**Mini FPV tricopter for technical colleges**

**Who and why**
- The regional education authority runs flying and repair classes at its technical colleges. Students fly by live video from the aircraft, crash it and mend it.
- It needs a small three-rotor aircraft with first-person view. Aircraft and spares are bought by open tender, so motors, propellers, boards and cameras must have common fixing patterns that several suppliers can meet.

**Volume**
- 100 aircraft a year.

**Size and mass**
- Fits a locker bay 340 mm long, 320 mm wide and 160 mm high with its propellers on.
- At most 550 g ready to fly, battery included.

**Flight**
- In short bursts, lift of at least 4 times the flying weight, with level attitude and steady heading.
- Turns on the spot in either direction.
- The camera angle can be set by hand from level to at least 40° up.

**Must work with what the colleges own**
- Four-cell packs: 72 x 35 x 32 mm, 150 g, 14.8 V (16.8 V full), with XT60 plugs rated 60 A. A pack is changed without tools.
- Control radios on 2.4 GHz and video goggles on 5.8 GHz. Video power is at most 25 mW.

**Knocks and repair**
- Takes a landing at 10 g on any single landing point without lasting damage.
- In a level landing at 10 g the battery doesn't touch the ground.
- A student can replace a damaged rotor support in one 45-minute lesson, with hand tools and a soldering iron.

**Environment**
- Sports halls and dry grass, 0 to 35 °C, sun and dust. No flying in rain.

**Safety**
- The pilot can stop all rotors by radio, and one pull by hand cuts all power.

## Design

**What the loads come to**

I plan for 340 g without the pack, so 490 g or 4.8 N in flight. A landing at 10 g on one point is 0.49 x 10 x 9.81 = 48 N. The pack alone pulls with 15 N. Full thrust is 9.5 N a rotor, so landings size the frame, not flight.

**Where the three rotors go**

A single rotor in front would sweep across the middle of the camera's picture. I put two in front, 156 mm apart, and one behind, 174 mm aft of their line. With 127 mm propellers this spans 283 mm by 301 mm.

Six-inch propellers would lift more. With the same gap to the body, their axes move 12.7 mm further out along the arms. The width becomes about 175 + 152 = 327 mm, which is over the bay's 320 mm.

**Turning with only three rotors**

Three speeds control lift, pitch and roll, and nothing is left for heading. Tilting both front rotors would take two servos and two hinges. Tilting the tail rotor sideways takes one of each, so the tail tilts by 40° each way.

Two propellers turn anticlockwise and one clockwise, so one rotor's drag is left over. At full thrust that is 0.11 N m. The tail works 107 mm behind the centre of mass, so it must push sideways with about 1 N of its 9.5 N. That is a standing tilt of 6°, and the rest is for turning.

**The tail hinge and its servo**

The thrust line crosses the hinge axis, so thrust gives the servo no torque. The 44 g tilting mass, about 20 mm above the axis, gives 0.044 x 9.81 x 0.020 x sin 40° = 0.006 N m. The 13 g servo gives 0.07 N m steadily and 0.22 N m at stall, at 600°/s.

The spinning parts have an inertia of about 5 kg mm². Tilting them at 600°/s at 26,000 rpm gives 0.14 N m, say 0.15 N m, across the hinge. Two flanged bushes on a 3 mm pin, with their shanks' centres 13.7 mm apart, take this as 11 N each, plus half the thrust. That is 16 N on 3 x 4.25 mm, or 1.3 MPa.

The servo lies in line with the hinge and drives the cradle directly. Its horn can float 0.6 mm along its pocket, while the hinge has 0.3 mm of end play a side. End loads therefore go to the bush flanges and not to the servo. A 1.5 mm pin through the horn takes out the pocket's backlash.

**A frame that is mended arm by arm**

A one-piece plate would be scrapped after one bad landing. I use three separate arms under a common deck, all of 3 mm aluminium 7075-T6, routed and anodised.

- Front arm, at the slot: 48 N x 67 mm on a net width of 13.7 mm gives 156 MPa.
- Front arm, at the deck's edge: 48 N x 95 mm on 20 mm gives 152 MPa.
- Tail arm, where it has narrowed to 13 mm: 48 N x 32 mm gives 79 MPa.
- Deck, across a front arm's inner bolt and a lead-tie hole: 48 N x 111.5 mm on 22 mm gives 162 MPa.

The alloy yields above 450 MPa. Printed arms of this section would break at these stresses. Carbon laminate would be lighter, but it doesn't flow round the deck's clinch nuts, and the mass limit leaves room for metal.

Two M3 bolts and two dowels hold each arm directly against the deck, with no plastic in the joint to creep. Wherever an M3 screw clamps through a print, a brass limiter takes the force.

**Feet under the loads**

Each front foot is a hollow claw, held by the motor's own screws. Its toe stands 17.5 mm out from the motor's axis, just beyond the arm's 16.5 mm pad, but the claw bows out to 33.5 mm above it, so the landing load also bends the print. The tail foot stands under the hinge, 48 mm behind the deck. All three are solid prints in ASA, which stands the sun and, in front, the motors' heat.

**Holding the pack without tools**

The pack hangs below the frame in a 20 mm strap, centred under the middle of the three rotors. On top it would take the place of the boards and camera. The strap runs through a 1.8 mm tunnel between the belly plate's floor and the arms, so all bolts there are countersunk. A rubber pad stops the pack from sliding.

The pad's face is 39.8 mm above the ground. A 32 mm pack and the strap leave 6.2 mm, or 4.6 mm where the strap is doubled.

**The shell**

The pod is a 1.4 mm PETG egg, which lets radio through. At 100 a year, printing needs no mould and allows the undercut bosses, camera stops and radio flats inside. Its back draws in by 4 mm to clear the tail's blades. The camera sits between two bosses, clamped by M2 screws through the cheeks, and stops at 0° and 45°.

**Power, boards and leads**

Three speed controllers out on the arms would add joints to every arm change. One bought four-in-one board sits on the deck instead, with one channel unused. The flight controller sits above it on soft rings. Both use the 30.5 mm hole square. The motors use the 16 x 19 mm cross.

Three motors at 27 A would draw 81 A through a 60 A plug. The flight controller therefore reads the current and trims the throttles. The servo has its own 5 V converter.

The front motors' leads run on top of the arms and are tied at the roots. The tail's leads hang in a slack loop at the hinge. The battery leads are tied to the deck, so a pull on the plug doesn't reach the solder on the board. It does reach the fuse's two joints in the red lead.

**Assembly and an arm change**

Nuts and dowels are pressed into the deck, then come arms, feet and motors. The tail unit is built on the bench and screwed on. The boards follow, then the belly plate, the filled pod and the propellers.

To change a front arm, the student takes off the pod (four screws, two plugs) and belly plate (two screws), cuts the tie and undoes two bolts. The motor and foot move over with four screws, and the motor's leads stay soldered. The boards stay on the deck. The tail arm changes likewise, but the tail unit and its foot move over with two screws, not four; its spare needs the dowels already pressed in.

**Check against the brief**

- Size: met, 301 x 283 x about 142 mm in the bay's 340 x 320 x 160 mm.
- Mass: met by estimate, 490 g of the 550 g allowed.
- Lift: to be tested. The tail carries about 39% of the weight and reaches its limit first, at 5.1 times the weight. The fronts then draw about 19 A each, 65 A in all; trimmed to 60 A, about 4.8 times is left. At full tilt it falls below 4, but steady heading needs only 6°.
- Turning both ways: met in principle, as the standing 6° leaves 34° of tilt on the weaker side; response to be tested.
- Camera: met, 0 to 45° (40° asked). Near level, the opening's lower lip is only about 20° below the lens axis and will show in the picture, as will the front blades at its sides. The lip must go lower, unless the colleges accept that view.
- Pack, plug and radios: met, with a strap closed by hand and a transmitter of the 25 mW allowed; the receiver's protocol must still be matched to the colleges' radios.
- Landing on one point: to be tested. The metal holds by calculation, at 162 MPa or less; the prints need drop tests.
- Battery clear of the ground: to be tested. Of the 4.6 mm, the front arms take about 2 mm and the belly floor 1 mm by estimate, and any slack in the strap comes on top.
- Arm change in 45 minutes: to be tested.
- Common spares: met for the fixings of motors, propellers, boards and camera, though the flight controller is our own board, whose files the tender must include. The cradle's pocket fits one shape of servo horn, so a new make of servo may need a new cradle.
- Environment: PETG softens near 80 °C, ASA near 100 °C; the prints' heat in the sun and by the motors is to be tested, as is dust in motors and pod.
- Stops: one pull on the plug cuts all power, but it hangs under the right front blades and must be led clear of them. The radio's arming switch relies on software, which needs a trial.

**Weak spots still open**

- The centre of mass lies about 9 mm behind the rotors' middle; sliding the pack 10 mm forward recovers 3 mm.
- The tail's blades clear the pod by an estimated 6 mm at full tilt, to be measured.
- At full rotor speed, pitching the aircraft at about 290°/s already asks the servo for its steady 0.07 N m, so software must limit that rate.
- The tilt's end points and the 60 A limit exist only in software and must be proved on the bench.
- 7075-T6, at about 87 HRB, exceeds the 80 HRB that common steel clinch nuts take. The deck needs nuts for harder sheet, or softer 6061-T6, which yields at about 275 MPa; the nuts' hold against turning must then be tested.

**What breaks a short circuit**

Without a fuse, a lead crushed in a crash, or a slip with the soldering iron, could short the pack and set it on fire. The red battery lead therefore has a 60 A fuse, soldered in right behind the plug under a red sleeve. Its rating matches the 60 A to which the throttles are trimmed. A full pack and its leads have about 0.025 Ω by estimate, so a short draws 16.8 / 0.025 = 670 A, 11 times that rating and within the 1000 A that the fuse must be able to break. A student can solder in a new fuse.

A fault that draws less than 60 A doesn't open it. Nor does a short in the pack's own leads, which lie ahead of it and can still set the pack on fire; the colleges must be asked to guard them. Whether the fuse lasts through repeated bursts, shut in its sleeve, is to be tested, and so is whether its joints stand the pulls on the plug.

design.py (build123d, millimetres) builds the pieces and their assembly, and ends with product, the parts list, where each made piece names the folder of its shop programs. Its other words: bodies: what moves as one, the first standing still; joins: how the copies of a body hold; joints: a tree, each at 0 in the pose drawn; holds_by: the pair that keeps a setting, or hand, or load; flexible: thin and springy; stops: copies that meet at the end of a range; cables: drawn only; order: each copy with the way it comes from, and how far; show: about six seconds of the product at work; in_place: wound, tied or threaded where it sits; yearly: how many are made in a year; spec: the ratings, loads, sizes and flows of such a product; drives: what moves each axis; tools: tool points with their payload; balances: it walks, flies, swims or balances. Part 1 of 2:

FILE: design.py
"""Mini FPV tricopter. The nose points to -y, the aircraft's left is +x, and the feet stand on z = 0."""

import math

from build123d import *


# Layout
FRONT_X, FRONT_Y = 78, -55  # front rotor axes
TAIL_Y = 119  # tail rotor axis
THRUST_Y = (2 * FRONT_Y + TAIL_Y) / 3  # the middle of the three rotors
SWEEP = 43  # of the front arms, from the cross axis
TILT_Z, TILT = 60, 40  # height of the tail's hinge, and its swing each way
BLADES_AT = {"left": -41, "right": 6, "tail": 26}
M3_CLEAR, M2_CLEAR = 3.4, 2.4
SUNK_HEAD, SINK_PLAY = 2.24, 0.08  # an ISO 10642 head in diameters, and the countersink's room round it
INSERT_WALL, INSERT_L = 0.5, 4  # heat-set inserts M2 and M3
CLINCH_HOLE, CLINCH_SHANK, CLINCH_D, CLINCH_H = 4.2, 0.9, 6.3, 1.5  # self-clinching nuts M3
CLINCH_SEAT = 1.4  # depth of a clinch nut's hole where a limiter bears on the plate's other face
LIMITER_HOLE, LIMITER_PRESS, LIMITER_BORE = 4.5, 0.04, 3.3  # knurled brass sleeves that take an M3 screw's clamp through a print
DOWEL_D, DOWEL_PRESS, DOWEL_SLIP, DOWEL_PRINT = 2.5, 2.48, 2.53, 2.6  # ISO 2338, and its holes
DOWEL_FLOAT = 0.6  # in a print, one hole of a pair is a slot, longer by this much
LEAD_IN = 0.4  # chamfer on seats and bores

ARM_Z, ARM_T = 44, 3
ARM_TOP = ARM_Z + ARM_T
PAD_R, PAD_RELIEF = 16.5, 8
ARM_NECK, ARM_WIDE = 8, 10  # half widths
ARM_WIDE_FROM = 62
ARM_L, ARM_POINT = 99, 6  # from the motor to the root, whose corners are cut off
ROOT_BOLTS, ROOT_DOWELS = [(5, 0), (17, 0)], [(11, -6.5), (11, 6.5)]  # from each arm's root
ARM_SLOT_AT, ARM_SLOT_L, ARM_SLOT_W = 37, 30, 5
MOTOR_HOLE = 3.2
PEG_AT, PEG_HOLE = 11.5, 3  # clocks the foot
TIE_AT, TIE_W, TIE_T = 68, 2.5, 1
TAIL_ROOT, TAIL_END, TAIL_HALF, TAIL_TAPER = 39, TAIL_Y + 8, 6.5, (64, 78)  # the tail arm, along y
TAIL_SCREWS, TAIL_DOWELS = (-17, 3), (-11, -3)  # along y from the tail rotor

DECK_T = 3
DECK_TOP = ARM_TOP + DECK_T
DECK_SIDE = [(4.5, -1.5), (17.5, -6.6), (23.4, -0.2), (21.5, 11), (20, 15), (20, 56.8), (10, 56.8), (6, 62)]
ANCHOR_X, ANCHOR_Y, ANCHOR_BAR = 3.2, 2.5, 3.1  # two holes through which the battery leads are tied down

# Battery seat. The strap runs through a tunnel under the arms, below the middle of the rotors.
PACK_W, PACK_H = 35, 32  # the four-cell pack, 72 long, with its strap clears the ground by 6.2
STRAP_W, STRAP_T = 20, 1.6
STRAP_RUN = [(-29, 5.5, 0), (-24, 0, 2.5), (24, 0, 5), (42.5, 9.5, 9), (34, 26.5, 11), (-2, 25.5, 3.4), (1, 34.5, 3.4), (25, 34.2, 50), (50.5, 26.5, 0)]  # x, drop and bend radius
TUNNEL_W, TUNNEL_H, TUNNEL_HALF = STRAP_W + 1, STRAP_T + 0.2, PACK_W / 2 + 0.5  # the strap runs straight down the pack's sides
FLOOR_T = 1.4
BELLY_T = FLOOR_T + TUNNEL_H
BELLY_Z = ARM_Z - BELLY_T
BELLY_FRONT, BELLY_BEVEL = -13.7, 2.5  # its front edge, bevelled below
BELLY_FIT, BELLY_RIB = 0.3, 2.4  # round the arms' roots, and the walls between its pockets
BELLY_SCREWS = [(side * 15.25, 30) for side in (1, -1)]
HEAD_ROOM, HEAD_DEEP = 6.6, 2.2  # for an M3 button head
LEAD_GAP_W, LEAD_GAP_Y = 14, -10.5  # the battery leads pass here
GRIP_W, GRIP_L, GRIP_T, GRIP_Y = PACK_W, 35, 1, 9  # backs the tunnel's floor out to its edges, and ends ahead of the belly's screws

# Pod
POD_WALL = 1.4
POD_WAIST_Z, POD_TOP, POD_DOME_FULL = 64, 92.8, 2.2
POD_HALF, POD_NOSE, POD_WIDE_Y, POD_APEX_Y = 33, -21.5, 21, 4
POD_REAR, POD_REAR_FULL = 68, 2.8
POD_BACK, POD_BACK_RISE = 4, 0.6  # its back draws in by this much, over this part of the dome's height, clear of the tail's blades
POD_TUCK = (2, 5.5, 1.5)  # by how much the sides, the chin and the rear draw in at the rim
CHIN_SCREWS, REAR_SCREWS = ([(side * x, y) for side in (1, -1)] for x, y in ((10, -10.8), (14, 60.8)))
POD_SCREWS = CHIN_SCREWS + REAR_SCREWS
POD_BOSS_R, POD_BOSS_H, POD_SCREW_SUNK = 3.7, 8, 2.5
SPIGOT_R, SPIGOT_H, SPIGOT_PLAY = (2.5, 2.15), 1.2, 0.2  # two cones round the rear screws locate the pod
WINDOW_W, WINDOW_L, WINDOW_LEAN = 20, 31, 37  # the camera's opening
WINDOW_Y, WINDOW_Z = -15, 82
SNOUT = [(0, 1.5), (0.5, 2.2), (1.5, 2.6), (3, 3.1), (5, 4), (7, 5), (9, 5.9), (11, 6.7), (13, 7.2)]  # depth behind the rim, width beyond the opening
LIP = [(-2.5, 3.2), (0.2, 0.5), (0.8, 0), (4, 0)]  # the opening itself, likewise
CHEEK_HOLE, CHEEK_BOSS, CHEEK_FLOOR = 4.4, 8, 3
ARCH_W, ARCH_TOP = 20, 72  # tail leads and cooling air leave here
NOTCH_W, NOTCH_H, NOTCH_AT = 10, 5.5, 5  # for the front motors' leads
RIM_RELIEF = 0.6  # over the arms, so that they flex without loading the shell
USB_W, USB_H = 13, 9
RADIO_X, RADIO_Y, RADIO_Z = 27, 21, 68  # a flat in each side for transmitter and receiver

# Claw foot: height, then the reach of its edges, its half width and the reach of its crown, from the motor's axis
CLAW = [(0, 17.5, 2.5, 18.1), (6, 23, 7.7, 25.3), (14, 26, 12.6, 30.8), (23, 26, 15.8, 33.2), (32, 23.8, 17, 33.5), (39, 21.2, 17.2, 30.4), (45.5, 14.6, 15, 21)]
CLAW_THICK = [2.4, 3, 3, 3, 3.6, 5.4, 3.4]
TONGUE_T, TONGUE_R = 4, 13.5
KEEL_W, KEEL_H, KEEL_REACH = 4.4, 6, 29.5  # rib under the tongue, between the screw heads
PILOT_H, PILOT_PLAY = 1.5, 0.3  # the pilot and the peg that stand in the arm

# Tail foot, close under the hinge so that a landing hardly bends the arm: height, and the y of its two edges from the tail rotor
SPUR = [(1.5, -10.5, -7), (14, -7.5, -1.5), (28, -9, -0.6), (ARM_Z - TONGUE_T, -13.4, -0.6)]
SPUR_W, SPUR_EAR = 9, 4.5
SPUR_Y = (SPUR[0][1] + SPUR[0][2]) / 2

# Motor RS2205, with the standard 16 x 19 cross of M3 holes and an M5 propeller shaft
BELL_R, BELL_Z, BELL_SHOULDER, BELL_TOP, PROP_SEAT = 13.95, 4.8, 12.4, 15.8, 17
SHAFT_D, STUD_D, STUD_L = 3, 5, 15
MOTOR_CROSS = (16, 19)
MOTOR_HOLES = [(MOTOR_CROSS[k % 2] / 2 * math.cos(math.radians(45 + 90 * k)), MOTOR_CROSS[k % 2] / 2 * math.sin(math.radians(45 + 90 * k))) for k in range(4)]
FLANGE_T, FLANGE_R, FLUTES, FLUTE_W, FLUTE_DEEP, SPOKES = 3.4, 13, 6, 6.6, 1.4, 8
STATOR_R, STATOR_Z, STATOR_H, TEETH, POLES = 11, 6.2, 5, 12, 14
TUBE_R, TUBE_TOP, BEARING_D, BEARING_W = 4.8, 13.2, 8, 4
BEARINGS_Z = (0.8, TUBE_TOP - BEARING_W)
MAGNET_R = (11.25, 12.9)

# Propeller 5040: radius, chord, blade angle, thickness and height of each section
HUB_D, HUB_H = 13.5, 7
BLADE = [(4, 7.5, 33, 2.2, 3.5), (10, 10, 31, 1.9, 3.5), (19, 14, 27, 1.6, 3.5), (30, 15.6, 23, 1.4, 3.6), (42, 14.8, 20, 1.2, 3.8), (54, 12.2, 17, 1, 4.1), (63.3, 9, 15, 0.8, 4.3)]
NUT_H, NUT_AF, NUT_FLANGE = 7.1, 8, 11.8  # DIN 6926 M5

# Tail hinge, about the point of its axis under the motor
CRADLE_TOP, CRADLE_T, CRADLE_R = 12, 3, 14
CHEEK_R, CHEEK_IN, CHEEK_FRONT, CHEEK_REAR = 5.5, 10, -18, 15
PIN_D, PIN_L, PIN_HOLE = 3, 30, 3.03
KEEPER_Z, KEEPER_D, KEEPER_T = 3.7, 6, 0.5  # a washer that overlaps the pin's end
BUSH_D, BUSH_L, BUSH_FLANGE, BUSH_T = 4.5, 5, 7.5, 0.75
BUSH_PRESS, END_PLAY = 0.06, 0.6  # the cheeks also shut the flanges in
KNUCKLE_HALF, KNUCKLE_R = CHEEK_IN - BUSH_T - END_PLAY / 2, 4.5
BASE_Z = ARM_TOP - TILT_Z
BASE_T, BASE_PAD_T, BASE_FRONT = 3, 5.5, -41
POST_T, POST_PILOT = 6, 1.6
HORN_PLAY, HORN_FLOAT = 0.15, 0.6  # the horn floats along its pocket, so that the bushes' flanges take all end load
DRIVE_PIN_D, DRIVE_PIN_L, DRIVE_PIN_HOLE = 1.5, 6, 1.45  # stands in the horn's hole, and takes the backlash out of the pocket
TAIL_TIE_Y = -38

# Micro servo 13 g
SERVO_L, SERVO_W, SERVO_AX, SERVO_UP, SERVO_DOWN = 22.8, 12.2, 6.1, 6.8, 15.9
SERVO_EARS, EAR_T, EAR_PITCH = 32.3, 2.5, 27.8
SERVO_MID = SERVO_AX - SERVO_L / 2
EAR_HOLES = (SERVO_MID - EAR_PITCH / 2, SERVO_MID + EAR_PITCH / 2)
COLLAR_D, COLLAR_H, SPLINE_D, SPLINE_H = 11.6, 4, 4.8, 3
HORN_TOP, HORN_T, HORN_R, HORN_W, HORN_REACH, HORN_HOLE = 15, 1.5, 3.6, 4.4, 11, 8.2
SERVO_Y = CHEEK_FRONT + HORN_T - HORN_TOP  # the ears' front face

# Board stack, on the standard 30.5 mm square
STACK_Y, STACK_PITCH, BOARD_W, BOARD_T, BOARD_R, BOARD_HOLE = 37, 30.5, 36, 1.6, 3, 3.2
STACK_HOLES = [(i * STACK_PITCH / 2, j * STACK_PITCH / 2) for i in (-1, 1) for j in (-1, 1)]
SPACER_LOW, SPACER_HIGH, RING_CORD, RING_SQUEEZED = 4, 6, 1.5, 1.25
ESC_Z = DECK_TOP + CLINCH_H + SPACER_LOW
ESC_TOP = ESC_Z + BOARD_T
RING_Z = ESC_TOP + SPACER_HIGH
CONTROL_Z = RING_Z + RING_SQUEEZED
CONTROL_TOP = CONTROL_Z + BOARD_T
ESC_W, TAB_X, TAB_W, TAB_L = 41, 6.75, 7.5, 6.5  # the speed controllers' two battery tabs stand out at the front
PAD_X, PAD_PITCH, PAD_T = 18.8, 3.8, 0.3  # and six motor pads lie on top of each side edge
PAD_YS = [(k - 2.5) * PAD_PITCH for k in range(6)]
TAPE_L, TAPE_H, TAPE_T = 16, 8, 1
VTX, RECEIVER = (4, 25, 17), (3.5, 21.5, 10)
VTX_AT, RECEIVER_AT = (RADIO_X - TAPE_T - VTX[0] / 2, RADIO_Y + 2, RADIO_Z + 2), (TAPE_T + RECEIVER[0] / 2 - RADIO_X, RADIO_Y - 1, RADIO_Z)
CAP_D, CAP_L, CAP_PITCH, CAP_Y = 8, 20, 3.5, 15.5
CAP_Z = ESC_TOP + TAPE_T - 0.3 + CAP_D / 2  # bedded in its tape, across the tabs
HARNESS_X, SERVO_SOCKET_X, VTX_SOCKET_Y, RECEIVER_SOCKET_Y = 3, -2.2, 6.5, -5  # the flight controller's sockets: under and on its rear edge, and two on the left
SOCKET_MOUTH, SOCKET_H, SOCKET_L, SOCKET_ROOM, PLUG_HEAD = 17.2, 2.9, 4.3, 1.4, 1.6  # JST SH, 1 mm pitch
PH_H, PH_NOSE, PH_HEAD = 5.7, (7.8, 4, 3.1), (7.8, 4.5, 2)  # JST PH, 2 mm pitch

# Camera, 26 mm square, with an M12 lens
CAMERA_Y, CAMERA_Z, CAMERA_PITCH, CAMERA_RANGE = 3.5, 71.6, 30, (0, 45)
CAMERA_W, CAMERA_D, CAMERA_SPAN = 26, 13, 28
STOP_X, STOP_L = 9.5, 9
LENS_D, LENS_REACH, GLASS_D = 14.4, 21, 9.4

# Antenna, on an SMA socket in a 6.5 mm hole
ANTENNA_Y, ANTENNA_Z, ANTENNA_LEAN = 40, 82.7, 15
SMA_D, SMA_HOLE, SMA_AF, SMA_SEAT_T, SMA_NUT_T, SMA_WELL = 6.35, 6.5, 8, 2, 1.6, 13
PLUG_D, PLUG_TOP, STEM_D = 10.2, 10, 4.2
MUSHROOM_R, SEAM_AT, MUSHROOM_UP, MUSHROOM_DOWN = 18, 43.5, 16.5, 9.7

# Battery plug XT60, and the leads
XT60_W, XT60_T, XT60_L, XT60_PITCH, SLEEVE_D, SLEEVE_L = 15.6, 8, 16, 7.2, 5, 18
FUSE_AT, FUSE_W, FUSE_L = 4, 8.5, 12.5  # behind the plug, in the red lead; it clears the black sleeve
XT60_AT, XT60_HEADING, XT60_ACROSS = (-20.5, -48, 21), (-0.58, -0.36, -0.73), (0.2, 0.85, -0.49)
BATTERY_WIRE, MOTOR_WIRE, SERVO_WIRE, SIGNAL_WIRE, COAX = 3.5, 1.8, 1.2, 0.8, 1.8

UP = (Align.CENTER, Align.CENTER, Align.MIN)
DOWN = (Align.CENTER, Align.CENTER, Align.MAX)

# Places
ARMS = [Location((FRONT_X, FRONT_Y, 0), (0, 0, -SWEEP)), Location((-FRONT_X, FRONT_Y, 0), (0, 0, 180 + SWEEP))]
ROOTS = [*(arm * Pos(-ARM_L, 0, 0) for arm in ARMS), Location((0, TAIL_ROOT, 0), (0, 0, 90))]
HINGE = Location((0, TAIL_Y, TILT_Z))
MOTORS = [ARMS[0] * Pos(0, 0, ARM_TOP), ARMS[1] * Pos(0, 0, ARM_TOP), HINGE * Location((0, 0, CRADLE_TOP), (0, 0, 90))]
PROPS = [Location(motor.position + Vector(0, 0, PROP_SEAT), (0, 0, turn)) for motor, turn in zip(MOTORS, BLADES_AT.values())]
SERVO = HINGE * Plane((0, SERVO_Y, 0), x_dir=(1, 0, 0), z_dir=(0, 1, 0)).location
CAMERA = Location((0, CAMERA_Y, CAMERA_Z), (90 - CAMERA_PITCH, 0, 0))
WINDOW = Plane(Location((0, WINDOW_Y, WINDOW_Z), (90 - WINDOW_LEAN, 0, 0)))
ANTENNA = Location((0, ANTENNA_Y, ANTENNA_Z), (-ANTENNA_LEAN, 0, 0))
XT60 = Plane(XT60_AT, x_dir=Vector(XT60_HEADING).cross(Vector(XT60_ACROSS)).cross(Vector(XT60_HEADING)), z_dir=XT60_HEADING).location
FLIP = Rot(180, 0, 0)
BOLTS, DOWELS = ([tuple((root * Pos(*at)).position)[:2] for root in ROOTS for at in places] for places in (ROOT_BOLTS, ROOT_DOWELS))
STACK = [(x, STACK_Y + y) for x, y in STACK_HOLES]
HARNESS_SOCKETS = [Location((x, STACK_Y + SOCKET_MOUTH, z), (-90, 0, 0)) for x, z in ((0, ESC_TOP + SOCKET_H / 2), (HARNESS_X, CONTROL_Z - SOCKET_H / 2))]
SERVO_SOCKET = Location((SERVO_SOCKET_X, STACK_Y + SOCKET_MOUTH, CONTROL_TOP + PH_H / 2), (-90, 0, 0))
SIDE_SOCKETS = [Location((SOCKET_MOUTH, STACK_Y + y, CONTROL_TOP + SOCKET_H / 2), (0, 90, -90)) for y in (VTX_SOCKET_Y, RECEIVER_SOCKET_Y)]
CAMERA_SOCKET = CAMERA * Location((8, 0, -CAMERA_D / 2), (180, 0, 90))
POD_SEATS = [*[(x, y, ARM_TOP) for x, y in CHIN_SCREWS], *[(x, y, ARM_TOP + SPIGOT_H) for x, y in REAR_SCREWS]]  # where the inserts begin


def lead_in(d):
    """Chamfers the mouth of a hole that runs up from each current location."""
    Cone(d / 2 + LEAD_IN, d / 2 - LEAD_IN, 2 * LEAD_IN, align=UP, mode=Mode.SUBTRACT)


def pilot(d):
    """A short boss with a chamfered end, on each current location."""
    Cylinder(d / 2, PILOT_H - LEAD_IN, align=UP)
    with Locations((0, 0, PILOT_H - LEAD_IN)):
        Cone(d / 2, d / 2 - LEAD_IN, LEAD_IN, align=UP)


def tail_dowel_seats():
    """The room for the tail's dowels in a print, up from z = 0: the rear one locates it in a round hole, and the front one clocks it in a slot."""
    with BuildPart() as seats:
        with BuildSketch():
            with Locations((0, TAIL_DOWELS[0])):
                SlotCenterToCenter(DOWEL_FLOAT, DOWEL_PRINT, rotation=90)
            with Locations((0, TAIL_DOWELS[1])):
                Circle(DOWEL_PRINT / 2)
        extrude(amount=ARM_T)
        for mouth in seats.faces().group_by(Axis.Z)[0]:  # lead-ins
            extrude(Face(mouth.outer_wire().offset_2d(LEAD_IN)), amount=LEAD_IN, dir=(0, 0, 1), taper=45)
    return seats.part


def superellipse(turn, full):
    """The point at that angle on a unit oval; full is 2 for a circle, and more for a squarer one."""
    c, s = math.cos(turn), math.sin(turn)
    r = (abs(c) ** full + abs(s) ** full) ** (-1 / full)
    return r * c, r * s


def egg_ring(z, size, tuck, wall, back=0):
    """A level outline of the pod: its plan, drawn in by tuck and back and shrunk to size about the apex."""
    half, nose, rear = POD_HALF - wall - tuck * POD_TUCK[0], POD_NOSE + wall + tuck * POD_TUCK[1], POD_REAR - wall - tuck * POD_TUCK[2] - back
    points = []
    for k in range(24):
        reach, full = (rear - POD_WIDE_Y, POD_REAR_FULL) if k < 12 else (POD_WIDE_Y - nose, 2)
        u, v = superellipse(k * math.pi / 12, full)
        points.append(Vector(size * half * u, POD_APEX_Y + size * (POD_WIDE_Y + reach * v - POD_APEX_Y), z))
    return Wire([Edge.make_spline(points[6:] + points[:6], periodic=True, parameters=list(range(25)))])


def egg(wall):
    """The pod's body, or with a wall the room in it. Both run on below the rim."""
    skirt = POD_WAIST_Z - ARM_TOP
    rings = [egg_ring(POD_WAIST_Z - skirt * f, 1, f * f, wall) for f in (1.1 + wall / 20, 0.84, 0.56, 0.28)]
    for turn in range(0, 89, 8):
        size, rise = superellipse(math.radians(turn), POD_DOME_FULL)
        back = POD_BACK * math.sin(min(rise / POD_BACK_RISE, 1) * math.pi / 2) ** 2
        rings.append(egg_ring(POD_WAIST_Z + (POD_TOP - wall - POD_WAIST_Z) * rise, size, 0, wall, back))
    return Solid.make_loft(rings)


def snout(rows, ruled=False):
    """A flaring stadium behind the camera's opening, through rows of depth and extra width."""
    with BuildPart() as flare:
        for depth, more in rows:
            with BuildSketch(WINDOW.offset(-depth)):
                SlotOverall(WINDOW_L + 2 * more, WINDOW_W + 2 * more, rotation=90)
        loft(ruled=ruled)
    return flare.part


def make_pod():
    with BuildPart() as room:
        add(egg(POD_WALL))
        add(snout([(depth, more - POD_WALL) for depth, more in SNOUT[2:]]))
        with BuildSketch(Plane.XY.offset(BELLY_Z)):  # bosses for the inserts
            for x, y in POD_SCREWS:
                with Locations(Location((x, y), math.degrees(math.atan2(y - POD_WIDE_Y, x)))):
                    SlotCenterPoint((5, 0), (0, 0), 2 * POD_BOSS_R)
        extrude(amount=ARM_TOP + POD_BOSS_H - BELLY_Z, mode=Mode.SUBTRACT)
        for side in (1, -1):  # bosses that clamp the camera; the thin cheeks give what the print strays
            with Locations(Location((side * CAMERA_SPAN / 2, CAMERA_Y, CAMERA_Z), (0, side * 90, 0))):
                Cone(CHEEK_BOSS / 2 - LEAD_IN, CHEEK_BOSS / 2, LEAD_IN, align=UP, mode=Mode.SUBTRACT)
                with Locations((0, 0, LEAD_IN)):
                    Cone(CHEEK_BOSS / 2, CHEEK_BOSS / 2 + 2, POD_HALF - CAMERA_SPAN / 2, align=UP, mode=Mode.SUBTRACT)
        low, high = (Location((CAMERA_Y, CAMERA_Z), -pitch) for pitch in CAMERA_RANGE)
        ridge = CAMERA_D / 2 * math.tan(math.radians(CAMERA_RANGE[1] - CAMERA_RANGE[0]) / 2)
        corners = [low * Pos(-CAMERA_D / 2, ridge), low * Pos(-CAMERA_D / 2, STOP_L), high * Pos(-CAMERA_D / 2, -STOP_L)]
        for side in (1, -1):  # wedges on which the camera's face stops at both ends of its swing
            with BuildSketch(Plane.YZ.offset(side * STOP_X)):
                Polygon(*[corner.position for corner in corners], align=None)
            extrude(amount=POD_HALF, dir=(side, 0, 0), mode=Mode.SUBTRACT)
        for side in (1, -1):  # flats for the two radios
            top, low, deep = RADIO_Z + TAPE_H / 2 + 0.5, RADIO_Z - TAPE_H / 2 - 0.5, POD_HALF - RADIO_X
            with BuildSketch(Plane.XZ.offset(-RADIO_Y)):
                Polygon(*[(side * x, z) for x, z in ((RADIO_X, top), (RADIO_X, low), (POD_HALF, low - deep), (POD_HALF, top))[::side]], align=None)
            extrude(amount=TAPE_L / 2 + 0.5, both=True, mode=Mode.SUBTRACT)
        with Locations(ANTENNA * Pos(0, 0, -SMA_SEAT_T - SMA_NUT_T)):  # the antenna socket's seat
            Cylinder(SMA_WELL / 2 + POD_WALL, 15, align=UP, mode=Mode.SUBTRACT)
    with BuildPart() as pod:
        add(egg(0))
        add(snout(SNOUT))
        add(room.part, mode=Mode.SUBTRACT)
        split(bisect_by=Plane.XY.offset(ARM_TOP))
        add(snout(LIP, ruled=True), mode=Mode.SUBTRACT)
        for side in (1, -1):
            with Locations(Location((side * CAMERA_SPAN / 2, CAMERA_Y, CAMERA_Z), (0, side * 90, 0))):
                Cylinder(M2_CLEAR / 2, 4 * CHEEK_FLOOR, mode=Mode.SUBTRACT)
                with Locations((0, 0, CHEEK_FLOOR)):
                    Cylinder(CHEEK_HOLE / 2, POD_HALF, align=UP, mode=Mode.SUBTRACT)
        with Locations(ANTENNA):
            Cylinder(SMA_WELL / 2, 15, align=UP, mode=Mode.SUBTRACT)
            Cylinder(SMA_HOLE / 2, 4 * SMA_SEAT_T, mode=Mode.SUBTRACT)
        with BuildSketch(Plane(ANTENNA).offset(-SMA_SEAT_T)):  # keeps the socket from turning
            RegularPolygon(SMA_AF / 2 + 0.2, 6, major_radius=False)
        extrude(amount=-2 * SMA_NUT_T, mode=Mode.SUBTRACT)
        with Locations(*[(x, y, ARM_TOP) for x, y in REAR_SCREWS]):
            Cone(*[r + SPIGOT_PLAY for r in SPIGOT_R], SPIGOT_H, align=UP, mode=Mode.SUBTRACT)
        with Locations(*POD_SEATS):
            Cylinder(1 + INSERT_WALL, INSERT_L + 1.2, align=UP, mode=Mode.SUBTRACT)
            lead_in(2 + 2 * INSERT_WALL)
        with BuildSketch(Plane.XZ.offset(-POD_REAR + 11)):
            with Locations((0, ARM_TOP)):
                SlotOverall(2 * (ARCH_TOP - ARM_TOP), ARCH_W, rotation=90)
        extrude(amount=-15, mode=Mode.SUBTRACT)
        for arm, side in zip(ARMS, (1, -1)):
            with BuildSketch(Plane(arm * Location((-TIE_AT, side * NOTCH_AT, ARM_TOP), (0, -90, 0)))):
                RectangleRounded(2 * NOTCH_H, NOTCH_W, 3)
            extrude(amount=12, mode=Mode.SUBTRACT)
        with BuildSketch(Plane.XY.offset(ARM_TOP)):
            add(arms_plan(BELLY_FIT))
        extrude(amount=RIM_RELIEF, mode=Mode.SUBTRACT)
        with BuildSketch(Plane.YZ.offset(-BOARD_W / 2)):
            with Locations((STACK_Y, CONTROL_TOP + 1.4)):
                RectangleRounded(USB_W, USB_H, 3)
        extrude(amount=-POD_HALF, mode=Mode.SUBTRACT)
    return pod.part


def arm_outline():
    with BuildSketch() as outline:
        side = [(0, ARM_NECK), (-PAD_R - 6, ARM_NECK), (-ARM_WIDE_FROM, ARM_WIDE), (ARM_POINT - ARM_L, ARM_WIDE), (-ARM_L, ARM_WIDE - ARM_POINT)]
        Polygon(*side, *[(x, -y) for x, y in side[::-1]], align=None)
        Circle(PAD_R)
        fillet(outline.vertices().filter_by(lambda v: -PAD_R < v.X < -ARM_NECK), 6)
        fillet(outline.vertices().filter_by(lambda v: v.X < -TIE_AT), 2)
    return outline.sketch


def tail_outline():
    """From its root, along +x."""
    with BuildSketch() as outline:
        side = [(TAIL_END, TAIL_HALF), (TAIL_TAPER[1], TAIL_HALF), (TAIL_TAPER[0], ARM_WIDE), (TAIL_ROOT + ARM_POINT, ARM_WIDE), (TAIL_ROOT, ARM_WIDE - ARM_POINT)]
        Polygon(*[(y - TAIL_ROOT, x) for y, x in side], *[(y - TAIL_ROOT, -x) for y, x in side[::-1]], align=None)
        fillet(outline.vertices(), 4)
    return outline.sketch


def arms_plan(more):
    """All three arms as they lie, with so much room round them."""
    front, tail = (offset(outline, more, mode=Mode.PRIVATE) for outline in (arm_outline(), tail_outline()))
    return ARMS[0] * front + ARMS[1] * front + ROOTS[2] * tail


def root_holes(root):
    """Two bolts, countersunk from below, and two dowels that come in from above"""
    with Locations(*[Pos(root + x, y) * FLIP for x, y in ROOT_BOLTS]):
        CounterSinkHole(M3_CLEAR / 2, (SUNK_HEAD * 3 + SINK_PLAY) / 2, counter_sink_angle=90)
    with Locations(*[(root + x, y, ARM_T) for x, y in ROOT_DOWELS]):
        CounterSinkHole(DOWEL_SLIP / 2, DOWEL_D / 2 + LEAD_IN, counter_sink_angle=90)


def make_arm():
    with BuildPart() as arm:
        with BuildSketch():
            add(arm_outline())
            Circle(PAD_RELIEF / 2, mode=Mode.SUBTRACT)
            with Locations(*MOTOR_HOLES):
                Circle(MOTOR_HOLE / 2, mode=Mode.SUBTRACT)
            with Locations((-PEG_AT, 0)):
                Circle(PEG_HOLE / 2, mode=Mode.SUBTRACT)
            with Locations((-ARM_SLOT_AT, 0)):
                SlotOverall(ARM_SLOT_L, ARM_SLOT_W, mode=Mode.SUBTRACT)
        extrude(amount=ARM_T)
        root_holes(-ARM_L)
    return arm.part


def make_tail_arm():
    hinge = TAIL_Y - TAIL_ROOT
    with BuildPart() as arm:
        extrude(tail_outline(), amount=ARM_T, dir=(0, 0, 1))
        root_holes(0)
        with Locations(*[(hinge + y, 0) for y in TAIL_SCREWS]):
            Hole(M3_CLEAR / 2)
        with Locations(*[(hinge + y, 0, ARM_T) for y in TAIL_DOWELS]):
            CounterSinkHole(DOWEL_PRESS / 2, DOWEL_D / 2 + LEAD_IN, counter_sink_angle=90)
    return arm.part


def make_deck():
    with BuildPart() as deck:
        with BuildSketch() as plan:
            Polygon(*DECK_SIDE, *[(-x, y) for x, y in DECK_SIDE[::-1]], align=None)
            fillet(plan.vertices(), 3)
            with Locations(*BOLTS, *STACK, (ANCHOR_X, ANCHOR_Y), (-ANCHOR_X, ANCHOR_Y)):
                Circle(CLINCH_HOLE / 2, mode=Mode.SUBTRACT)
        extrude(amount=DECK_T)
        with Locations(*[(x, y, DECK_T) for x, y in BELLY_SCREWS]):  # stepped, so that the belly's limiters bear with their whole end
            CounterBoreHole(M3_CLEAR / 2, CLINCH_HOLE / 2, CLINCH_SEAT)
        with Locations(*[(x, y, DECK_T) for x, y in DOWELS]):
            CounterSinkHole(DOWEL_PRESS / 2, DOWEL_D / 2 + LEAD_IN, counter_sink_angle=90)
    return deck.part


def make_belly():
    top, behind = BELLY_T + ARM_T, THRUST_Y + TUNNEL_W / 2
    with BuildSketch() as plan:
        add(Face(egg_ring(0, 1, 1, 0.3)))
        with Locations(*[(side * (TUNNEL_HALF + 10), THRUST_Y) for side in (1, -1)]):  # the waist round which the strap is drawn
            RectangleRounded(20, TUNNEL_W, 1.5, mode=Mode.SUBTRACT)
        with Locations((0, LEAD_GAP_Y - 5)):
            RectangleRounded(LEAD_GAP_W, 10, 1.5, mode=Mode.SUBTRACT)
    with BuildSketch() as hollow:
        add(Face(egg_ring(0, 1, 1, 0.3 + BELLY_RIB)))
        with Locations((0, behind + 2 * BELLY_RIB)):
            Rectangle(2 * POD_HALF, 2 * POD_REAR, align=(Align.CENTER, Align.MAX), mode=Mode.SUBTRACT)
        add(ROOTS[2] * offset(tail_outline(), BELLY_FIT + BELLY_RIB, mode=Mode.PRIVATE), mode=Mode.SUBTRACT)
        with Locations((0, BELLY_SCREWS[0][1])):
            Rectangle(2 * POD_HALF, BELLY_RIB, mode=Mode.SUBTRACT)
        with Locations(*BELLY_SCREWS, *REAR_SCREWS):
            Circle(HEAD_ROOM / 2 + 1.5, mode=Mode.SUBTRACT)
    with BuildPart() as belly:
        extrude(plan.sketch, amount=top, dir=(0, 0, 1))
        with BuildSketch(Plane.YZ):
            with Locations((BELLY_FRONT, 0)):
                Polygon((-5, 0), (BELLY_BEVEL, 0), (0, BELLY_BEVEL), (0, top), (-5, top), align=None)
        extrude(amount=POD_HALF, both=True, mode=Mode.SUBTRACT)
        extrude(Pos(0, 0, FLOOR_T) * hollow.sketch, amount=top, dir=(0, 0, 1), mode=Mode.SUBTRACT)
        for more, deep in ((BELLY_FIT, ARM_T), (BELLY_FIT + LEAD_IN / 2, LEAD_IN), (BELLY_FIT + LEAD_IN, LEAD_IN / 2)):  # pockets for the arms; two layers step back as a lead-in
            extrude(Pos(0, 0, top) * arms_plan(more), amount=deep, dir=(0, 0, -1), mode=Mode.SUBTRACT)
        with Locations((0, THRUST_Y, FLOOR_T)):
            Box(3 * POD_HALF, TUNNEL_W, top, align=UP, mode=Mode.SUBTRACT)
        with Locations((0, LEAD_GAP_Y, BELLY_T)):
            Box(LEAD_GAP_W, 10, ARM_T, align=UP, mode=Mode.SUBTRACT)
        with Locations(*[(x, y, top) for x, y in STACK]):  # room for the stack's screw heads
            Cylinder(HEAD_ROOM / 2, HEAD_DEEP, align=DOWN, mode=Mode.SUBTRACT)
        with Locations(*[(x, y, top) for x, y in REAR_SCREWS]):
            Cone(*SPIGOT_R, SPIGOT_H, align=UP)
        with Locations(*BELLY_SCREWS):
            Cylinder(HEAD_ROOM / 2, HEAD_DEEP, align=UP, mode=Mode.SUBTRACT)
            Hole(LIMITER_HOLE / 2)
        head = SUNK_HEAD * 2 + SINK_PLAY
        with Locations(*[Pos(x, y, POD_SCREW_SUNK) * FLIP for x, y in POD_SCREWS]):
            CounterSinkHole(M2_CLEAR / 2, head / 2, counter_sink_angle=90)
        with BuildSketch():
            for x, y in CHIN_SCREWS:
                with Locations(Location((x, y), math.degrees(math.atan2(y - POD_APEX_Y, x)))):
                    SlotCenterPoint((3, 0), (0, 0), head)
        extrude(amount=POD_SCREW_SUNK, mode=Mode.SUBTRACT)
    return belly.part


def claw_ring(z, edge, half, crown, thick):
    """A level section of the claw: a crescent with round horns."""
    lean = 2 * math.atan2(crown - edge, half)
    inward, onward = Vector(-math.cos(lean), -math.sin(lean)), Vector(-math.sin(lean), math.cos(lean))
    out = Vector(edge, half, z)
    horn, back = out + inward * thick / 2 + onward * 0.7, out + inward * thick
    other = lambda p: Vector(p.X, -p.Y, z)
    arcs = [(other(out), (crown, 0, z), out), (out, horn, back), (back, (crown - thick - 0.3, 0, z), other(back)), (other(back), other(horn), other(out))]
    return Wire([Edge.make_three_point_arc(*arc) for arc in arcs])


def make_foot():
    with BuildPart() as foot:
        add(Solid.make_loft([claw_ring(*row, thick) for row, thick in zip(CLAW, CLAW_THICK)]))
        with BuildSketch(Plane.XY.offset(ARM_Z - TONGUE_T)):
            Circle(TONGUE_R)
            Polygon((0, -TONGUE_R), (17, -TONGUE_R), (21, -8), (23, 0), (21, 8), (17, TONGUE_R), (0, TONGUE_R), align=None)
        extrude(amount=TONGUE_T)
        with BuildSketch(Plane.XZ):
            with Locations((0, ARM_Z - TONGUE_T)):
                Polygon((1 - TONGUE_R, 0), (4, -KEEL_H), (KEEL_REACH, -KEEL_H), (KEEL_REACH - 4, 0), align=None)
        extrude(amount=KEEL_W / 2, both=True)
        with Locations((0, 0, ARM_Z)):
            Cylinder(PAD_R + 0.4, ARM_T, align=UP, mode=Mode.SUBTRACT)
            pilot(PAD_RELIEF - PILOT_PLAY)
            with Locations((-PEG_AT, 0)):
                pilot(PEG_HOLE - PILOT_PLAY)
            with Locations(*MOTOR_HOLES):
                Cylinder(LIMITER_HOLE / 2, TONGUE_T, align=DOWN, mode=Mode.SUBTRACT)
                with Locations(FLIP):
                    lead_in(LIMITER_HOLE)
    return foot.part


def make_tail_foot():
    with BuildPart() as foot:
        with BuildSketch(Plane.YZ):
            with BuildLine():
                front, rear = (Spline(*[(row[k], row[0]) for row in SPUR]) for k in (1, 2))
                ThreePointArc(front @ 0, (SPUR_Y, 0), rear @ 0)
                Line(front @ 1, rear @ 1)
            make_face()
            with Locations((TAIL_SCREWS[0] - SPUR_EAR, ARM_Z)):
                Rectangle(TAIL_SCREWS[1] - TAIL_SCREWS[0] + 2 * SPUR_EAR, TONGUE_T, align=(Align.MIN, Align.MAX))
        extrude(amount=SPUR_W / 2, both=True)
        with Locations(*[Pos(0, y, ARM_Z) * FLIP for y in TAIL_SCREWS]):
            Cylinder(LIMITER_HOLE / 2, TONGUE_T, align=UP, mode=Mode.SUBTRACT)
            lead_in(LIMITER_HOLE)
        add(Location((0, 0, ARM_Z), (0, 180, 0)) * tail_dowel_seats(), mode=Mode.SUBTRACT)
    return foot.part


def make_hinge_base():
    post_y = SERVO_Y + EAR_T
    with BuildPart() as base:
        with BuildSketch(Plane.XY.offset(BASE_Z)):
            with Locations((0, BASE_FRONT)):
                RectangleRounded(2 * TAIL_HALF, KNUCKLE_HALF - BASE_FRONT, 2, align=(Align.CENTER, Align.MIN))
        extrude(amount=BASE_T)
        with Locations((0, post_y, BASE_Z)):  # pad for the front insert
            Box(2 * KNUCKLE_R, -post_y, BASE_PAD_T, align=(Align.CENTER, Align.MIN, Align.MIN))
        with BuildSketch(Plane.XZ):  # knuckle
            Circle(KNUCKLE_R)
            Polygon((-KNUCKLE_R, 0), (-KNUCKLE_R, BASE_Z), (KNUCKLE_R, BASE_Z), (KNUCKLE_R, 0), align=None)
        extrude(amount=KNUCKLE_HALF, both=True)
        with BuildSketch(Plane.XZ.offset(-post_y)):  # fork that the servo's ears are screwed to
            left, right, low = EAR_HOLES[0] - 3.2, EAR_HOLES[1] + 3.2, -SERVO_W / 2
            Polygon((left + low - BASE_Z, BASE_Z), (TAIL_HALF, BASE_Z), (right, low), (right, 4), (left, 4), (left, low), align=None)
        extrude(amount=-POST_T)
        for deep, more in ((0, LEAD_IN), (LEAD_IN, 0), (POST_T, 0)):
            with BuildSketch(Plane.XZ.offset(-post_y - deep)):
                with Locations((SERVO_MID, 0)):
                    Rectangle(SERVO_L + 0.5 + 2 * more, SERVO_W + 0.5 + 2 * more)
        loft(ruled=True, mode=Mode.SUBTRACT)
        with Locations((0, TAIL_TIE_Y, BASE_Z)):  # seat under the servo's case
            Box(2 * KNUCKLE_R, 4, -BASE_Z - SERVO_W / 2 - 0.1, align=UP)
        with Locations(*[Location((0, side * KNUCKLE_HALF, 0), (side * 90, 0, 0)) for side in (1, -1)]):
            Cylinder(BUSH_D / 2, KNUCKLE_HALF, align=UP, mode=Mode.SUBTRACT)
            lead_in(BUSH_D)
        with Locations(*[Location((x, post_y, 0), (-90, 0, 0)) for x in EAR_HOLES]):
            Cylinder(POST_PILOT / 2, POST_T, align=UP, mode=Mode.SUBTRACT)
        with Locations(*[(0, y, BASE_Z) for y in TAIL_SCREWS]):
            Cylinder(1.5 + INSERT_WALL, BASE_PAD_T + 0.5, align=UP, mode=Mode.SUBTRACT)
            lead_in(3 + 2 * INSERT_WALL)
        add(Pos(0, 0, BASE_Z) * tail_dowel_seats(), mode=Mode.SUBTRACT)
    return base.part


def horn_outline(more):
    with BuildSketch() as outline:
        Circle(HORN_R + more)
        SlotCenterPoint((0, (HORN_REACH - HORN_W / 2) / 2), (0, 0), HORN_W + 2 * more)
    return outline.sketch


def make_cradle():
    with BuildPart() as cradle:
        with BuildSketch(Plane.XY.offset(CRADLE_TOP - CRADLE_T)):
            Circle(CRADLE_R)
            with Locations((0, CHEEK_FRONT)):
                Rectangle(16, CHEEK_REAR - CHEEK_FRONT, align=(Align.CENTER, Align.MIN))
        extrude(amount=CRADLE_T)
        for start, end in ((CHEEK_FRONT, -CHEEK_IN), (CHEEK_IN, CHEEK_REAR)):
            with BuildSketch(Plane.XZ.offset(-start)):
                Circle(CHEEK_R)
                Polygon((-CHEEK_R, 0), (CHEEK_R, 0), (8, CRADLE_TOP - CRADLE_T), (-8, CRADLE_TOP - CRADLE_T), align=None)
            extrude(amount=start - end)
        for more, deep in ((HORN_PLAY, HORN_T + HORN_FLOAT), (HORN_PLAY + LEAD_IN, LEAD_IN)):  # the servo's horn is keyed in this pocket, whose mouth is eased
            with BuildSketch(Plane.XZ.offset(-CHEEK_FRONT)):
                add(horn_outline(more))
                with Locations((0, CRADLE_TOP)):
                    Rectangle(HORN_W + 2 * more, CRADLE_TOP)
            extrude(amount=-deep, mode=Mode.SUBTRACT)
        with Locations(Location((0, CHEEK_FRONT, 0), (-90, 0, 0))):
            Cylinder(2.2, HORN_T + HORN_FLOAT + 1.2, align=UP, mode=Mode.SUBTRACT)
            Cylinder(PIN_HOLE / 2, CHEEK_REAR - CHEEK_FRONT, align=UP, mode=Mode.SUBTRACT)
            with Locations((0, -HORN_HOLE)):
                Cylinder(DRIVE_PIN_HOLE / 2, DRIVE_PIN_L, align=UP, mode=Mode.SUBTRACT)
        with Locations(*[Location((0, y, 0), (90, 0, 0)) for y in (CHEEK_REAR, -CHEEK_IN)]):
            lead_in(PIN_HOLE)
        with Locations(Location((0, CHEEK_REAR, KEEPER_Z), (90, 0, 0))):
            Cylinder(POST_PILOT / 2, CHEEK_REAR - CHEEK_IN, align=UP, mode=Mode.SUBTRACT)
        with Locations(Location((0, 0, CRADLE_TOP), (0, 0, 90))):
            Cylinder(PAD_RELIEF / 2, CRADLE_T, align=DOWN, mode=Mode.SUBTRACT)
            with Locations(*MOTOR_HOLES):
                Cylinder(LIMITER_HOLE / 2, CRADLE_T, align=DOWN, mode=Mode.SUBTRACT)
                with Locations(FLIP):
                    lead_in(LIMITER_HOLE)
    return cradle.part


def make_grip_pad():
    with BuildPart() as pad:
        with BuildSketch():
            RectangleRounded(GRIP_W, GRIP_L, 4)
        extrude(amount=GRIP_T)
    return pad.part


def make_foam_tape():
    with BuildPart() as tape:
        with BuildSketch():
            RectangleRounded(TAPE_H, TAPE_L, 1)
        extrude(amount=TAPE_T)
    return tape.part


def board_blank(width):
    with BuildPart() as board:
        with BuildSketch():
            RectangleRounded(width, BOARD_W, BOARD_R)
            with Locations(*STACK_HOLES):
                Circle(BOARD_HOLE / 2, mode=Mode.SUBTRACT)
        extrude(amount=BOARD_T)
    return board.part


def make_flight_controller():
    return board_blank(BOARD_W)


# Bought parts


def make_speed_controller():
    with BuildPart() as esc:  # the usual 30.5 mm four-in-one; only flexible leads meet it, so any make fits
        add(board_blank(ESC_W))
        with BuildSketch():
            with Locations(*[(side * TAB_X, -BOARD_W / 2) for side in (1, -1)]):
                RectangleRounded(TAB_W, 2 * TAB_L, 1)
        extrude(amount=BOARD_T)
        with Locations((0, -7, 0), (0, 7, 0)):  # transistors below
            with GridLocations(3.9, 4, 6, 2):
                Box(3.3, 3.3, 0.9, align=DOWN)
        with Locations((0, 0, BOARD_T)):
            with Locations(*[(side * PAD_X, y) for side in (1, -1) for y in PAD_YS]):
                Box(3, PAD_PITCH - 1.2, PAD_T, align=UP)
            with GridLocations(7, 9, 2, 3):  # processors and gate drivers above
                Box(4, 4, 0.9, align=UP)
            with Locations(Location((0, SOCKET_MOUTH, SOCKET_H / 2), (-90, 0, 0))):  # JST SH socket, 8 poles
                Box(10, SOCKET_H, SOCKET_L, align=DOWN)
                Box(8.6, SOCKET_ROOM, SOCKET_ROOM, align=DOWN, mode=Mode.SUBTRACT)
    return esc.part


def make_motor_base():
    with BuildPart() as base:
        with BuildSketch():
            Circle(FLANGE_R)
            with PolarLocations(FLANGE_R, FLUTES):  # windows round its side
                Rectangle(2 * FLUTE_DEEP, FLUTE_W, mode=Mode.SUBTRACT)
            with Locations((-FLANGE_R, 0)):  # the leads leave here
                Rectangle(2 * (FLANGE_R - TUBE_R - 1), FLUTE_W, mode=Mode.SUBTRACT)
            with PolarLocations(8.3, 4):  # cooling holes
                Circle(2.2, mode=Mode.SUBTRACT)
            with Locations(*MOTOR_HOLES):
                Circle(1.5, mode=Mode.SUBTRACT)
        extrude(amount=FLANGE_T)
        with BuildSketch(Plane.XY.offset(FLANGE_T)):  # guard ring under the bell
            Circle(BELL_R)
            Circle(FLANGE_R - FLUTE_DEEP - 0.3, mode=Mode.SUBTRACT)
        extrude(amount=BELL_Z - FLANGE_T - 0.4)
        Cylinder(TUBE_R, TUBE_TOP, align=UP)  # bearing tube
        Cylinder(BEARING_D / 2 - 0.7, TUBE_TOP, align=UP, mode=Mode.SUBTRACT)
        Cylinder(BEARING_D / 2, BEARINGS_Z[0] + BEARING_W, align=UP, mode=Mode.SUBTRACT)
        with Locations((0, 0, BEARINGS_Z[1])):
            Cylinder(BEARING_D / 2, BEARING_W, align=UP, mode=Mode.SUBTRACT)
    return base.part


def make_motor_stator():
    with BuildPart() as stator:
        with BuildSketch(Plane.XY.offset(STATOR_Z)):
            Circle(STATOR_R)
            Circle(STATOR_R - 0.8, mode=Mode.SUBTRACT)
            with PolarLocations(STATOR_R, TEETH, 180 / TEETH):
                Rectangle(3, 1.2, mode=Mode.SUBTRACT)
            with PolarLocations(8.2, TEETH):
                Rectangle(4.6, 1.6)
            Circle(TUBE_R + 1.4)
            Circle(TUBE_R, mode=Mode.SUBTRACT)
        extrude(amount=STATOR_H)
    return stator.part


def make_motor_winding():
    with BuildPart() as winding:  # twelve coils and the ring of wire that joins them
        with PolarLocations(8.2, TEETH):
            with Locations((0, 0, STATOR_Z + STATOR_H / 2)):
                Box(3.4, 3.2, STATOR_H + 2.6)
                Box(3.4, 1.6, STATOR_H, mode=Mode.SUBTRACT)
        with BuildSketch(Plane.XY.offset(STATOR_Z - 1.8)):
            Circle(8)
            Circle(7, mode=Mode.SUBTRACT)
        extrude(amount=1)
    return winding.part


def make_motor_bearing():
    with BuildPart() as bearing:  # 693ZZ
        Cylinder(BEARING_D / 2, BEARING_W, align=UP)
        Cylinder(SHAFT_D / 2 + 0.02, BEARING_W, align=UP, mode=Mode.SUBTRACT)
        with BuildSketch(Plane.XY, Plane.XY.offset(BEARING_W - 0.3)):
            Circle(BEARING_D / 2 - 0.7)
            Circle(SHAFT_D / 2 + 0.7, mode=Mode.SUBTRACT)
        extrude(amount=0.3, mode=Mode.SUBTRACT)
    return bearing.part


def make_motor_bell():
    shaft, stud_top = SHAFT_D / 2, PROP_SEAT + STUD_L
    with BuildPart() as bell:
        with BuildSketch(Plane.XZ):
            Polygon((0, 0.1), (2.1, 0.1), (2.1, BEARINGS_Z[0] - 0.05), (shaft, BEARINGS_Z[0] - 0.05), (shaft, TUBE_TOP), (2.1, TUBE_TOP), (2.1, BELL_TOP - 1.4),
                    (11, BELL_TOP - 1.4), (MAGNET_R[1], BELL_SHOULDER - 0.4), (MAGNET_R[1], BELL_Z), (BELL_R, BELL_Z), (BELL_R, BELL_SHOULDER - 1.4), (BELL_R - 0.25, BELL_SHOULDER - 1.2),
                    (BELL_R, BELL_SHOULDER - 1), (BELL_R, BELL_SHOULDER), (12.6, BELL_TOP), (6, BELL_TOP), (5.5, PROP_SEAT), (STUD_D / 2, PROP_SEAT),
                    (STUD_D / 2, stud_top - 0.5), (STUD_D / 2 - 0.5, stud_top), (0, stud_top), align=None)
        revolve(axis=Axis.Z)
        with BuildSketch(Plane.XY.offset(BELL_SHOULDER + 0.4)):  # cooling windows between the spokes
            with PolarLocations(0, SPOKES):
                Polygon((8, -2), (BELL_R, -4.5), (BELL_R + 1, 0), (BELL_R, 4.5), (8, 2), align=None)
        extrude(amount=PROP_SEAT - BELL_SHOULDER, mode=Mode.SUBTRACT)
    return bell.part


def make_motor_magnets():
    with BuildPart() as magnets:
        with BuildSketch(Plane.XY.offset(STATOR_Z - 0.6)):
            Circle(MAGNET_R[1])
            Circle(MAGNET_R[0], mode=Mode.SUBTRACT)
            with PolarLocations(MAGNET_R[0], POLES):
                Rectangle(2.6, 0.9, mode=Mode.SUBTRACT)
        extrude(amount=STATOR_H + 1.2)
    return magnets.part


def propeller(hand):
    """hand 1 lifts when it turns anticlockwise from above, -1 clockwise."""
    sections = []
    for r, chord, angle, thick, z in BLADE:
        plane = Plane((r, 0, z), x_dir=(0, hand * math.cos(math.radians(angle)), math.sin(math.radians(angle))), z_dir=(hand, 0, 0))
        at = lambda u, v: plane.from_local_coords((u * chord, v * thick))
        back = Edge.make_spline([at(-0.5, -0.1), at(-0.2, 0.48), at(0.15, 0.7), at(0.42, 0.35), at(0.5, -0.1), at(0.42, -0.38), at(0.1, -0.3), at(-0.5, -0.35)], parameters=[0, 3, 6.5, 9.3, 10.5, 11.7, 15, 21])
        sections.append(Wire([back, Edge.make_line(at(-0.5, -0.35), at(-0.5, -0.1))]))
    with BuildPart() as prop:
        Cylinder(HUB_D / 2, HUB_H, align=UP)
        fillet(prop.edges().filter_by(GeomType.CIRCLE), 0.4)
        with PolarLocations(0, 3):
            add(Solid.make_loft(sections))
        Cylinder(STUD_D / 2 + 0.03, HUB_H, align=UP, mode=Mode.SUBTRACT)
    return prop.part


def make_propeller_ccw():
    return propeller(1)


def make_propeller_cw():
    return propeller(-1)


def make_prop_nut():
    with BuildPart() as nut:
        with BuildSketch():
            RegularPolygon(NUT_AF / 2, 6, major_radius=False)
        extrude(amount=NUT_H - 2.4)
        with BuildSketch(Plane.XZ):
            Polygon((0, 0), (NUT_FLANGE / 2, 0), (NUT_FLANGE / 2, 0.9), (3.9, 1.8), (3.9, NUT_H - 0.8), (3.3, NUT_H), (0, NUT_H), align=None)
        revolve(axis=Axis.Z)
        Cylinder(STUD_D / 2, NUT_H, align=UP, mode=Mode.SUBTRACT)
    return nut.part

def make_servo_case():
    with BuildPart() as case:
        with BuildSketch(Plane.XY.offset(-SERVO_DOWN)):
            with Locations((SERVO_MID, 0)):
                RectangleRounded(SERVO_L, SERVO_W, 0.6)
        extrude(amount=SERVO_DOWN + SERVO_UP)
        with BuildSketch():
            with Locations((SERVO_MID, 0)):
                RectangleRounded(SERVO_EARS, SERVO_W, 1)
            with Locations(*[(x, 0) for x in EAR_HOLES]):
                Circle(1.05, mode=Mode.SUBTRACT)
        extrude(amount=EAR_T)
        with BuildSketch(Plane.XY.offset(SERVO_UP)):
            Circle(COLLAR_D / 2)
            with Locations((-6.6, 0)):
                Circle(2.8)
        extrude(amount=COLLAR_H)
        with Locations((0, 0, SERVO_UP + COLLAR_H)):
            Hole(SPLINE_D / 2 + 0.05, COLLAR_H)
    return case.part


def make_servo_output():
    with BuildPart() as output:
        with Locations((0, 0, SERVO_UP + 0.1)):
            Cylinder(SPLINE_D / 2, COLLAR_H + SPLINE_H - 0.1, align=UP)
    return output.part


def make_servo_horn():
    low = SERVO_UP + COLLAR_H + 0.5
    with BuildPart() as horn:
        with BuildSketch(Plane.XY.offset(HORN_TOP - HORN_T)):
            add(horn_outline(0), rotation=180)
            with Locations((0, -HORN_HOLE)):
                Circle(DRIVE_PIN_D / 2 + 0.02, mode=Mode.SUBTRACT)
        extrude(amount=HORN_T)
        with Locations((0, 0, low)):
            Cylinder(HORN_R, HORN_TOP - low, align=UP)
            Cylinder(SPLINE_D / 2, SPLINE_H - 0.5, align=UP, mode=Mode.SUBTRACT)
        with Locations((0, 0, HORN_TOP)):  # the screw that holds it on the spline is drawn as one with it
            Cylinder(1.8, 1, align=UP)
    return horn.part


def make_bush():
    with BuildPart() as bush:
        Cylinder((BUSH_D + BUSH_PRESS) / 2, BUSH_L - BUSH_T, align=DOWN)
        chamfer(bush.edges().sort_by(Axis.Z)[0], 0.3)
        Cylinder(BUSH_FLANGE / 2, BUSH_T, align=UP)
        Cylinder(PIN_D / 2 + 0.025, 3 * BUSH_L, mode=Mode.SUBTRACT)
    return bush.part


def make_camera_case():
    with BuildPart() as case:
        with BuildSketch(Plane.XY.offset(-CAMERA_D / 2)):
            RectangleRounded(CAMERA_W, CAMERA_W, 3)
        extrude(amount=CAMERA_D)
        chamfer(case.faces().sort_by(Axis.Z)[-1].edges(), 1)
        with Locations((0, 0, CAMERA_D / 2)):  # lens holder
            Cylinder(8, 5, align=UP)
            Cylinder(6, 5, align=UP, mode=Mode.SUBTRACT)
        with Locations(Rot(0, 90, 0)):
            Cylinder(CHEEK_BOSS / 2, CAMERA_SPAN)
        with Locations(*[Location((side * CAMERA_SPAN / 2, 0, 0), (0, side * 90, 0)) for side in (1, -1)]):
            Hole(1, 4)
        with Locations(CAMERA.inverse() * CAMERA_SOCKET):  # JST SH socket
            Box(3.6, SOCKET_ROOM, SOCKET_ROOM, align=DOWN, mode=Mode.SUBTRACT)
    return case.part


def make_camera_lens():
    with BuildPart() as lens:
        with BuildSketch(Plane.XZ):
            Polygon((0, CAMERA_D / 2), (6, CAMERA_D / 2), (6, LENS_REACH - 4.5), (LENS_D / 2, LENS_REACH - 4.5), (LENS_D / 2, LENS_REACH - 0.4), (LENS_D / 2 - 0.4, LENS_REACH),
                    (GLASS_D / 2 + 0.3, LENS_REACH), (GLASS_D / 2, LENS_REACH - 0.8), (GLASS_D / 2, LENS_REACH - 2), (0, LENS_REACH - 2), align=None)
        revolve(axis=Axis.Z)
    return lens.part


def make_camera_glass():
    with BuildPart() as glass:
        with BuildSketch(Plane.XZ):
            with BuildLine():
                rim = Polyline((0, LENS_REACH + 0.4), (0, LENS_REACH - 2), (GLASS_D / 2, LENS_REACH - 2), (GLASS_D / 2, LENS_REACH - 0.9))
                TangentArc(rim @ 0, rim @ 1, tangent=(1, 0))
            make_face()
        revolve(axis=Axis.Z)
    return glass.part


def make_antenna():
    with BuildPart() as antenna:
        with BuildSketch(Plane.XZ):
            low, top = SEAM_AT - MUSHROOM_DOWN, SEAM_AT + MUSHROOM_UP
            with BuildLine():
                Polyline((0, top), (0, 7), (SMA_D / 2, 7), (SMA_D / 2, SMA_NUT_T + 0.4), (PLUG_D / 2, SMA_NUT_T + 0.4), (PLUG_D / 2, PLUG_TOP - 0.4), (PLUG_D / 2 - 0.4, PLUG_TOP),
                         (STEM_D / 2, PLUG_TOP), (STEM_D / 2, low))
                Spline((STEM_D / 2, low), (11.5, low + 1.3), (16.3, low + 4.6), (MUSHROOM_R, SEAM_AT - 0.15), tangents=((1, 0), (0, 1)))
                Polyline((MUSHROOM_R, SEAM_AT - 0.15), (MUSHROOM_R - 0.3, SEAM_AT), (MUSHROOM_R, SEAM_AT + 0.15))  # seam between the cap's halves
                Spline((MUSHROOM_R, SEAM_AT + 0.15), (16.4, SEAM_AT + 8), (10.5, top - 2.4), (0, top), tangents=((0, 1), (-1, 0)))
            make_face()
        revolve(axis=Axis.Z)
    return antenna.part


def hexagon(across, high, bore):
    with BuildPart() as nut:
        with BuildSketch():
            RegularPolygon(across / 2, 6, major_radius=False)
            Circle(bore / 2, mode=Mode.SUBTRACT)
        extrude(amount=high)
    return nut.part


def make_antenna_socket():
    with BuildPart() as socket:
        Cylinder(SMA_D / 2, SMA_SEAT_T + 7, align=UP)
        with BuildSketch():
            RegularPolygon(SMA_AF / 2, 6, major_radius=False)
        extrude(amount=-2)
        Box(5, 5, 5.5, align=DOWN)  # elbow for the coaxial lead
    return socket.part


def make_socket_nut():
    return hexagon(SMA_AF, SMA_NUT_T, SMA_D)


def make_video_transmitter():
    with BuildPart() as module:
        Box(*VTX)
        fillet(module.edges().filter_by(Axis.Y), 1)
    return module.part


def make_receiver():
    with BuildPart() as module:
        Box(*RECEIVER)
        fillet(module.edges().filter_by(Axis.Y), 1)
    return module.part


def make_capacitor():
    with BuildPart() as can:
        Cylinder(CAP_D / 2, CAP_L)
        fillet(can.edges().filter_by(GeomType.CIRCLE), 0.6)
    return can.part


def make_battery_plug():
    with BuildPart() as plug:
        with BuildSketch() as face:
            Rectangle(XT60_W, XT60_T)
            chamfer(face.vertices().group_by(Axis.X)[-1], 2.4)  # the key that keeps the poles right
        extrude(amount=XT60_L)
        with BuildSketch(Plane.XY.offset(XT60_L)):
            add(offset(face.sketch, -0.8, kind=Kind.INTERSECTION, mode=Mode.PRIVATE))
        extrude(amount=-8, mode=Mode.SUBTRACT)
        with GridLocations(XT60_PITCH, 0, 2, 1):
            Cylinder(1.75, XT60_L, align=UP, mode=Mode.SUBTRACT)
        with Locations(*[(-1, side * XT60_T / 2, 4) for side in (1, -1)]):  # a grip for the fingers in each broad face
            Box(10, 1.2, 5, mode=Mode.SUBTRACT)
    return plug.part


def make_signal_plug(poles):
    with BuildPart() as plug:  # JST SH
        Box(poles + 0.5, SOCKET_ROOM - 0.1, SOCKET_ROOM - 0.05, align=DOWN)
        chamfer(plug.faces().sort_by(Axis.Z)[0].edges(), 0.3)
        Box(poles + 0.2, SOCKET_H - 0.1, PLUG_HEAD, align=UP)
        Box(poles + 2, SOCKET_ROOM, PLUG_HEAD, align=UP)  # ears to pull it by
    return plug.part


def make_servo_plug():
    with BuildPart() as plug:  # JST PH
        Box(*PH_NOSE, align=DOWN)
        chamfer(plug.faces().sort_by(Axis.Z)[0].edges(), 0.3)
        Box(*PH_HEAD, align=UP)
    return plug.part


def make_plug_pin():
    with BuildPart() as pin:
        Cylinder(1.75, XT60_L - 1, align=UP)
    return pin.part


def make_plug_sleeve():
    with BuildPart() as sleeve:
        Cylinder(SLEEVE_D / 2 + 0.4, 3.5, align=DOWN)
        fillet(sleeve.edges().sort_by(Axis.Z)[0], 0.39)
        Cylinder(SLEEVE_D / 2 - 0.2, SLEEVE_L, align=DOWN)
        Cylinder(BATTERY_WIRE / 2 + 0.05, SLEEVE_L, align=DOWN, mode=Mode.SUBTRACT)
    return sleeve.part


def make_fuse():
    with BuildPart() as fuse:  # drawn as a block round the red sleeve; the lead, drawn whole, is cut here and soldered to the fuse's two ends
        with BuildSketch(Plane.XY.offset(-FUSE_AT)):
            RectangleRounded(FUSE_W, FUSE_W, 1.5)
        extrude(amount=-FUSE_L)
        Cylinder(SLEEVE_D / 2 - 0.2, SLEEVE_L, align=DOWN, mode=Mode.SUBTRACT)
    return fuse.part
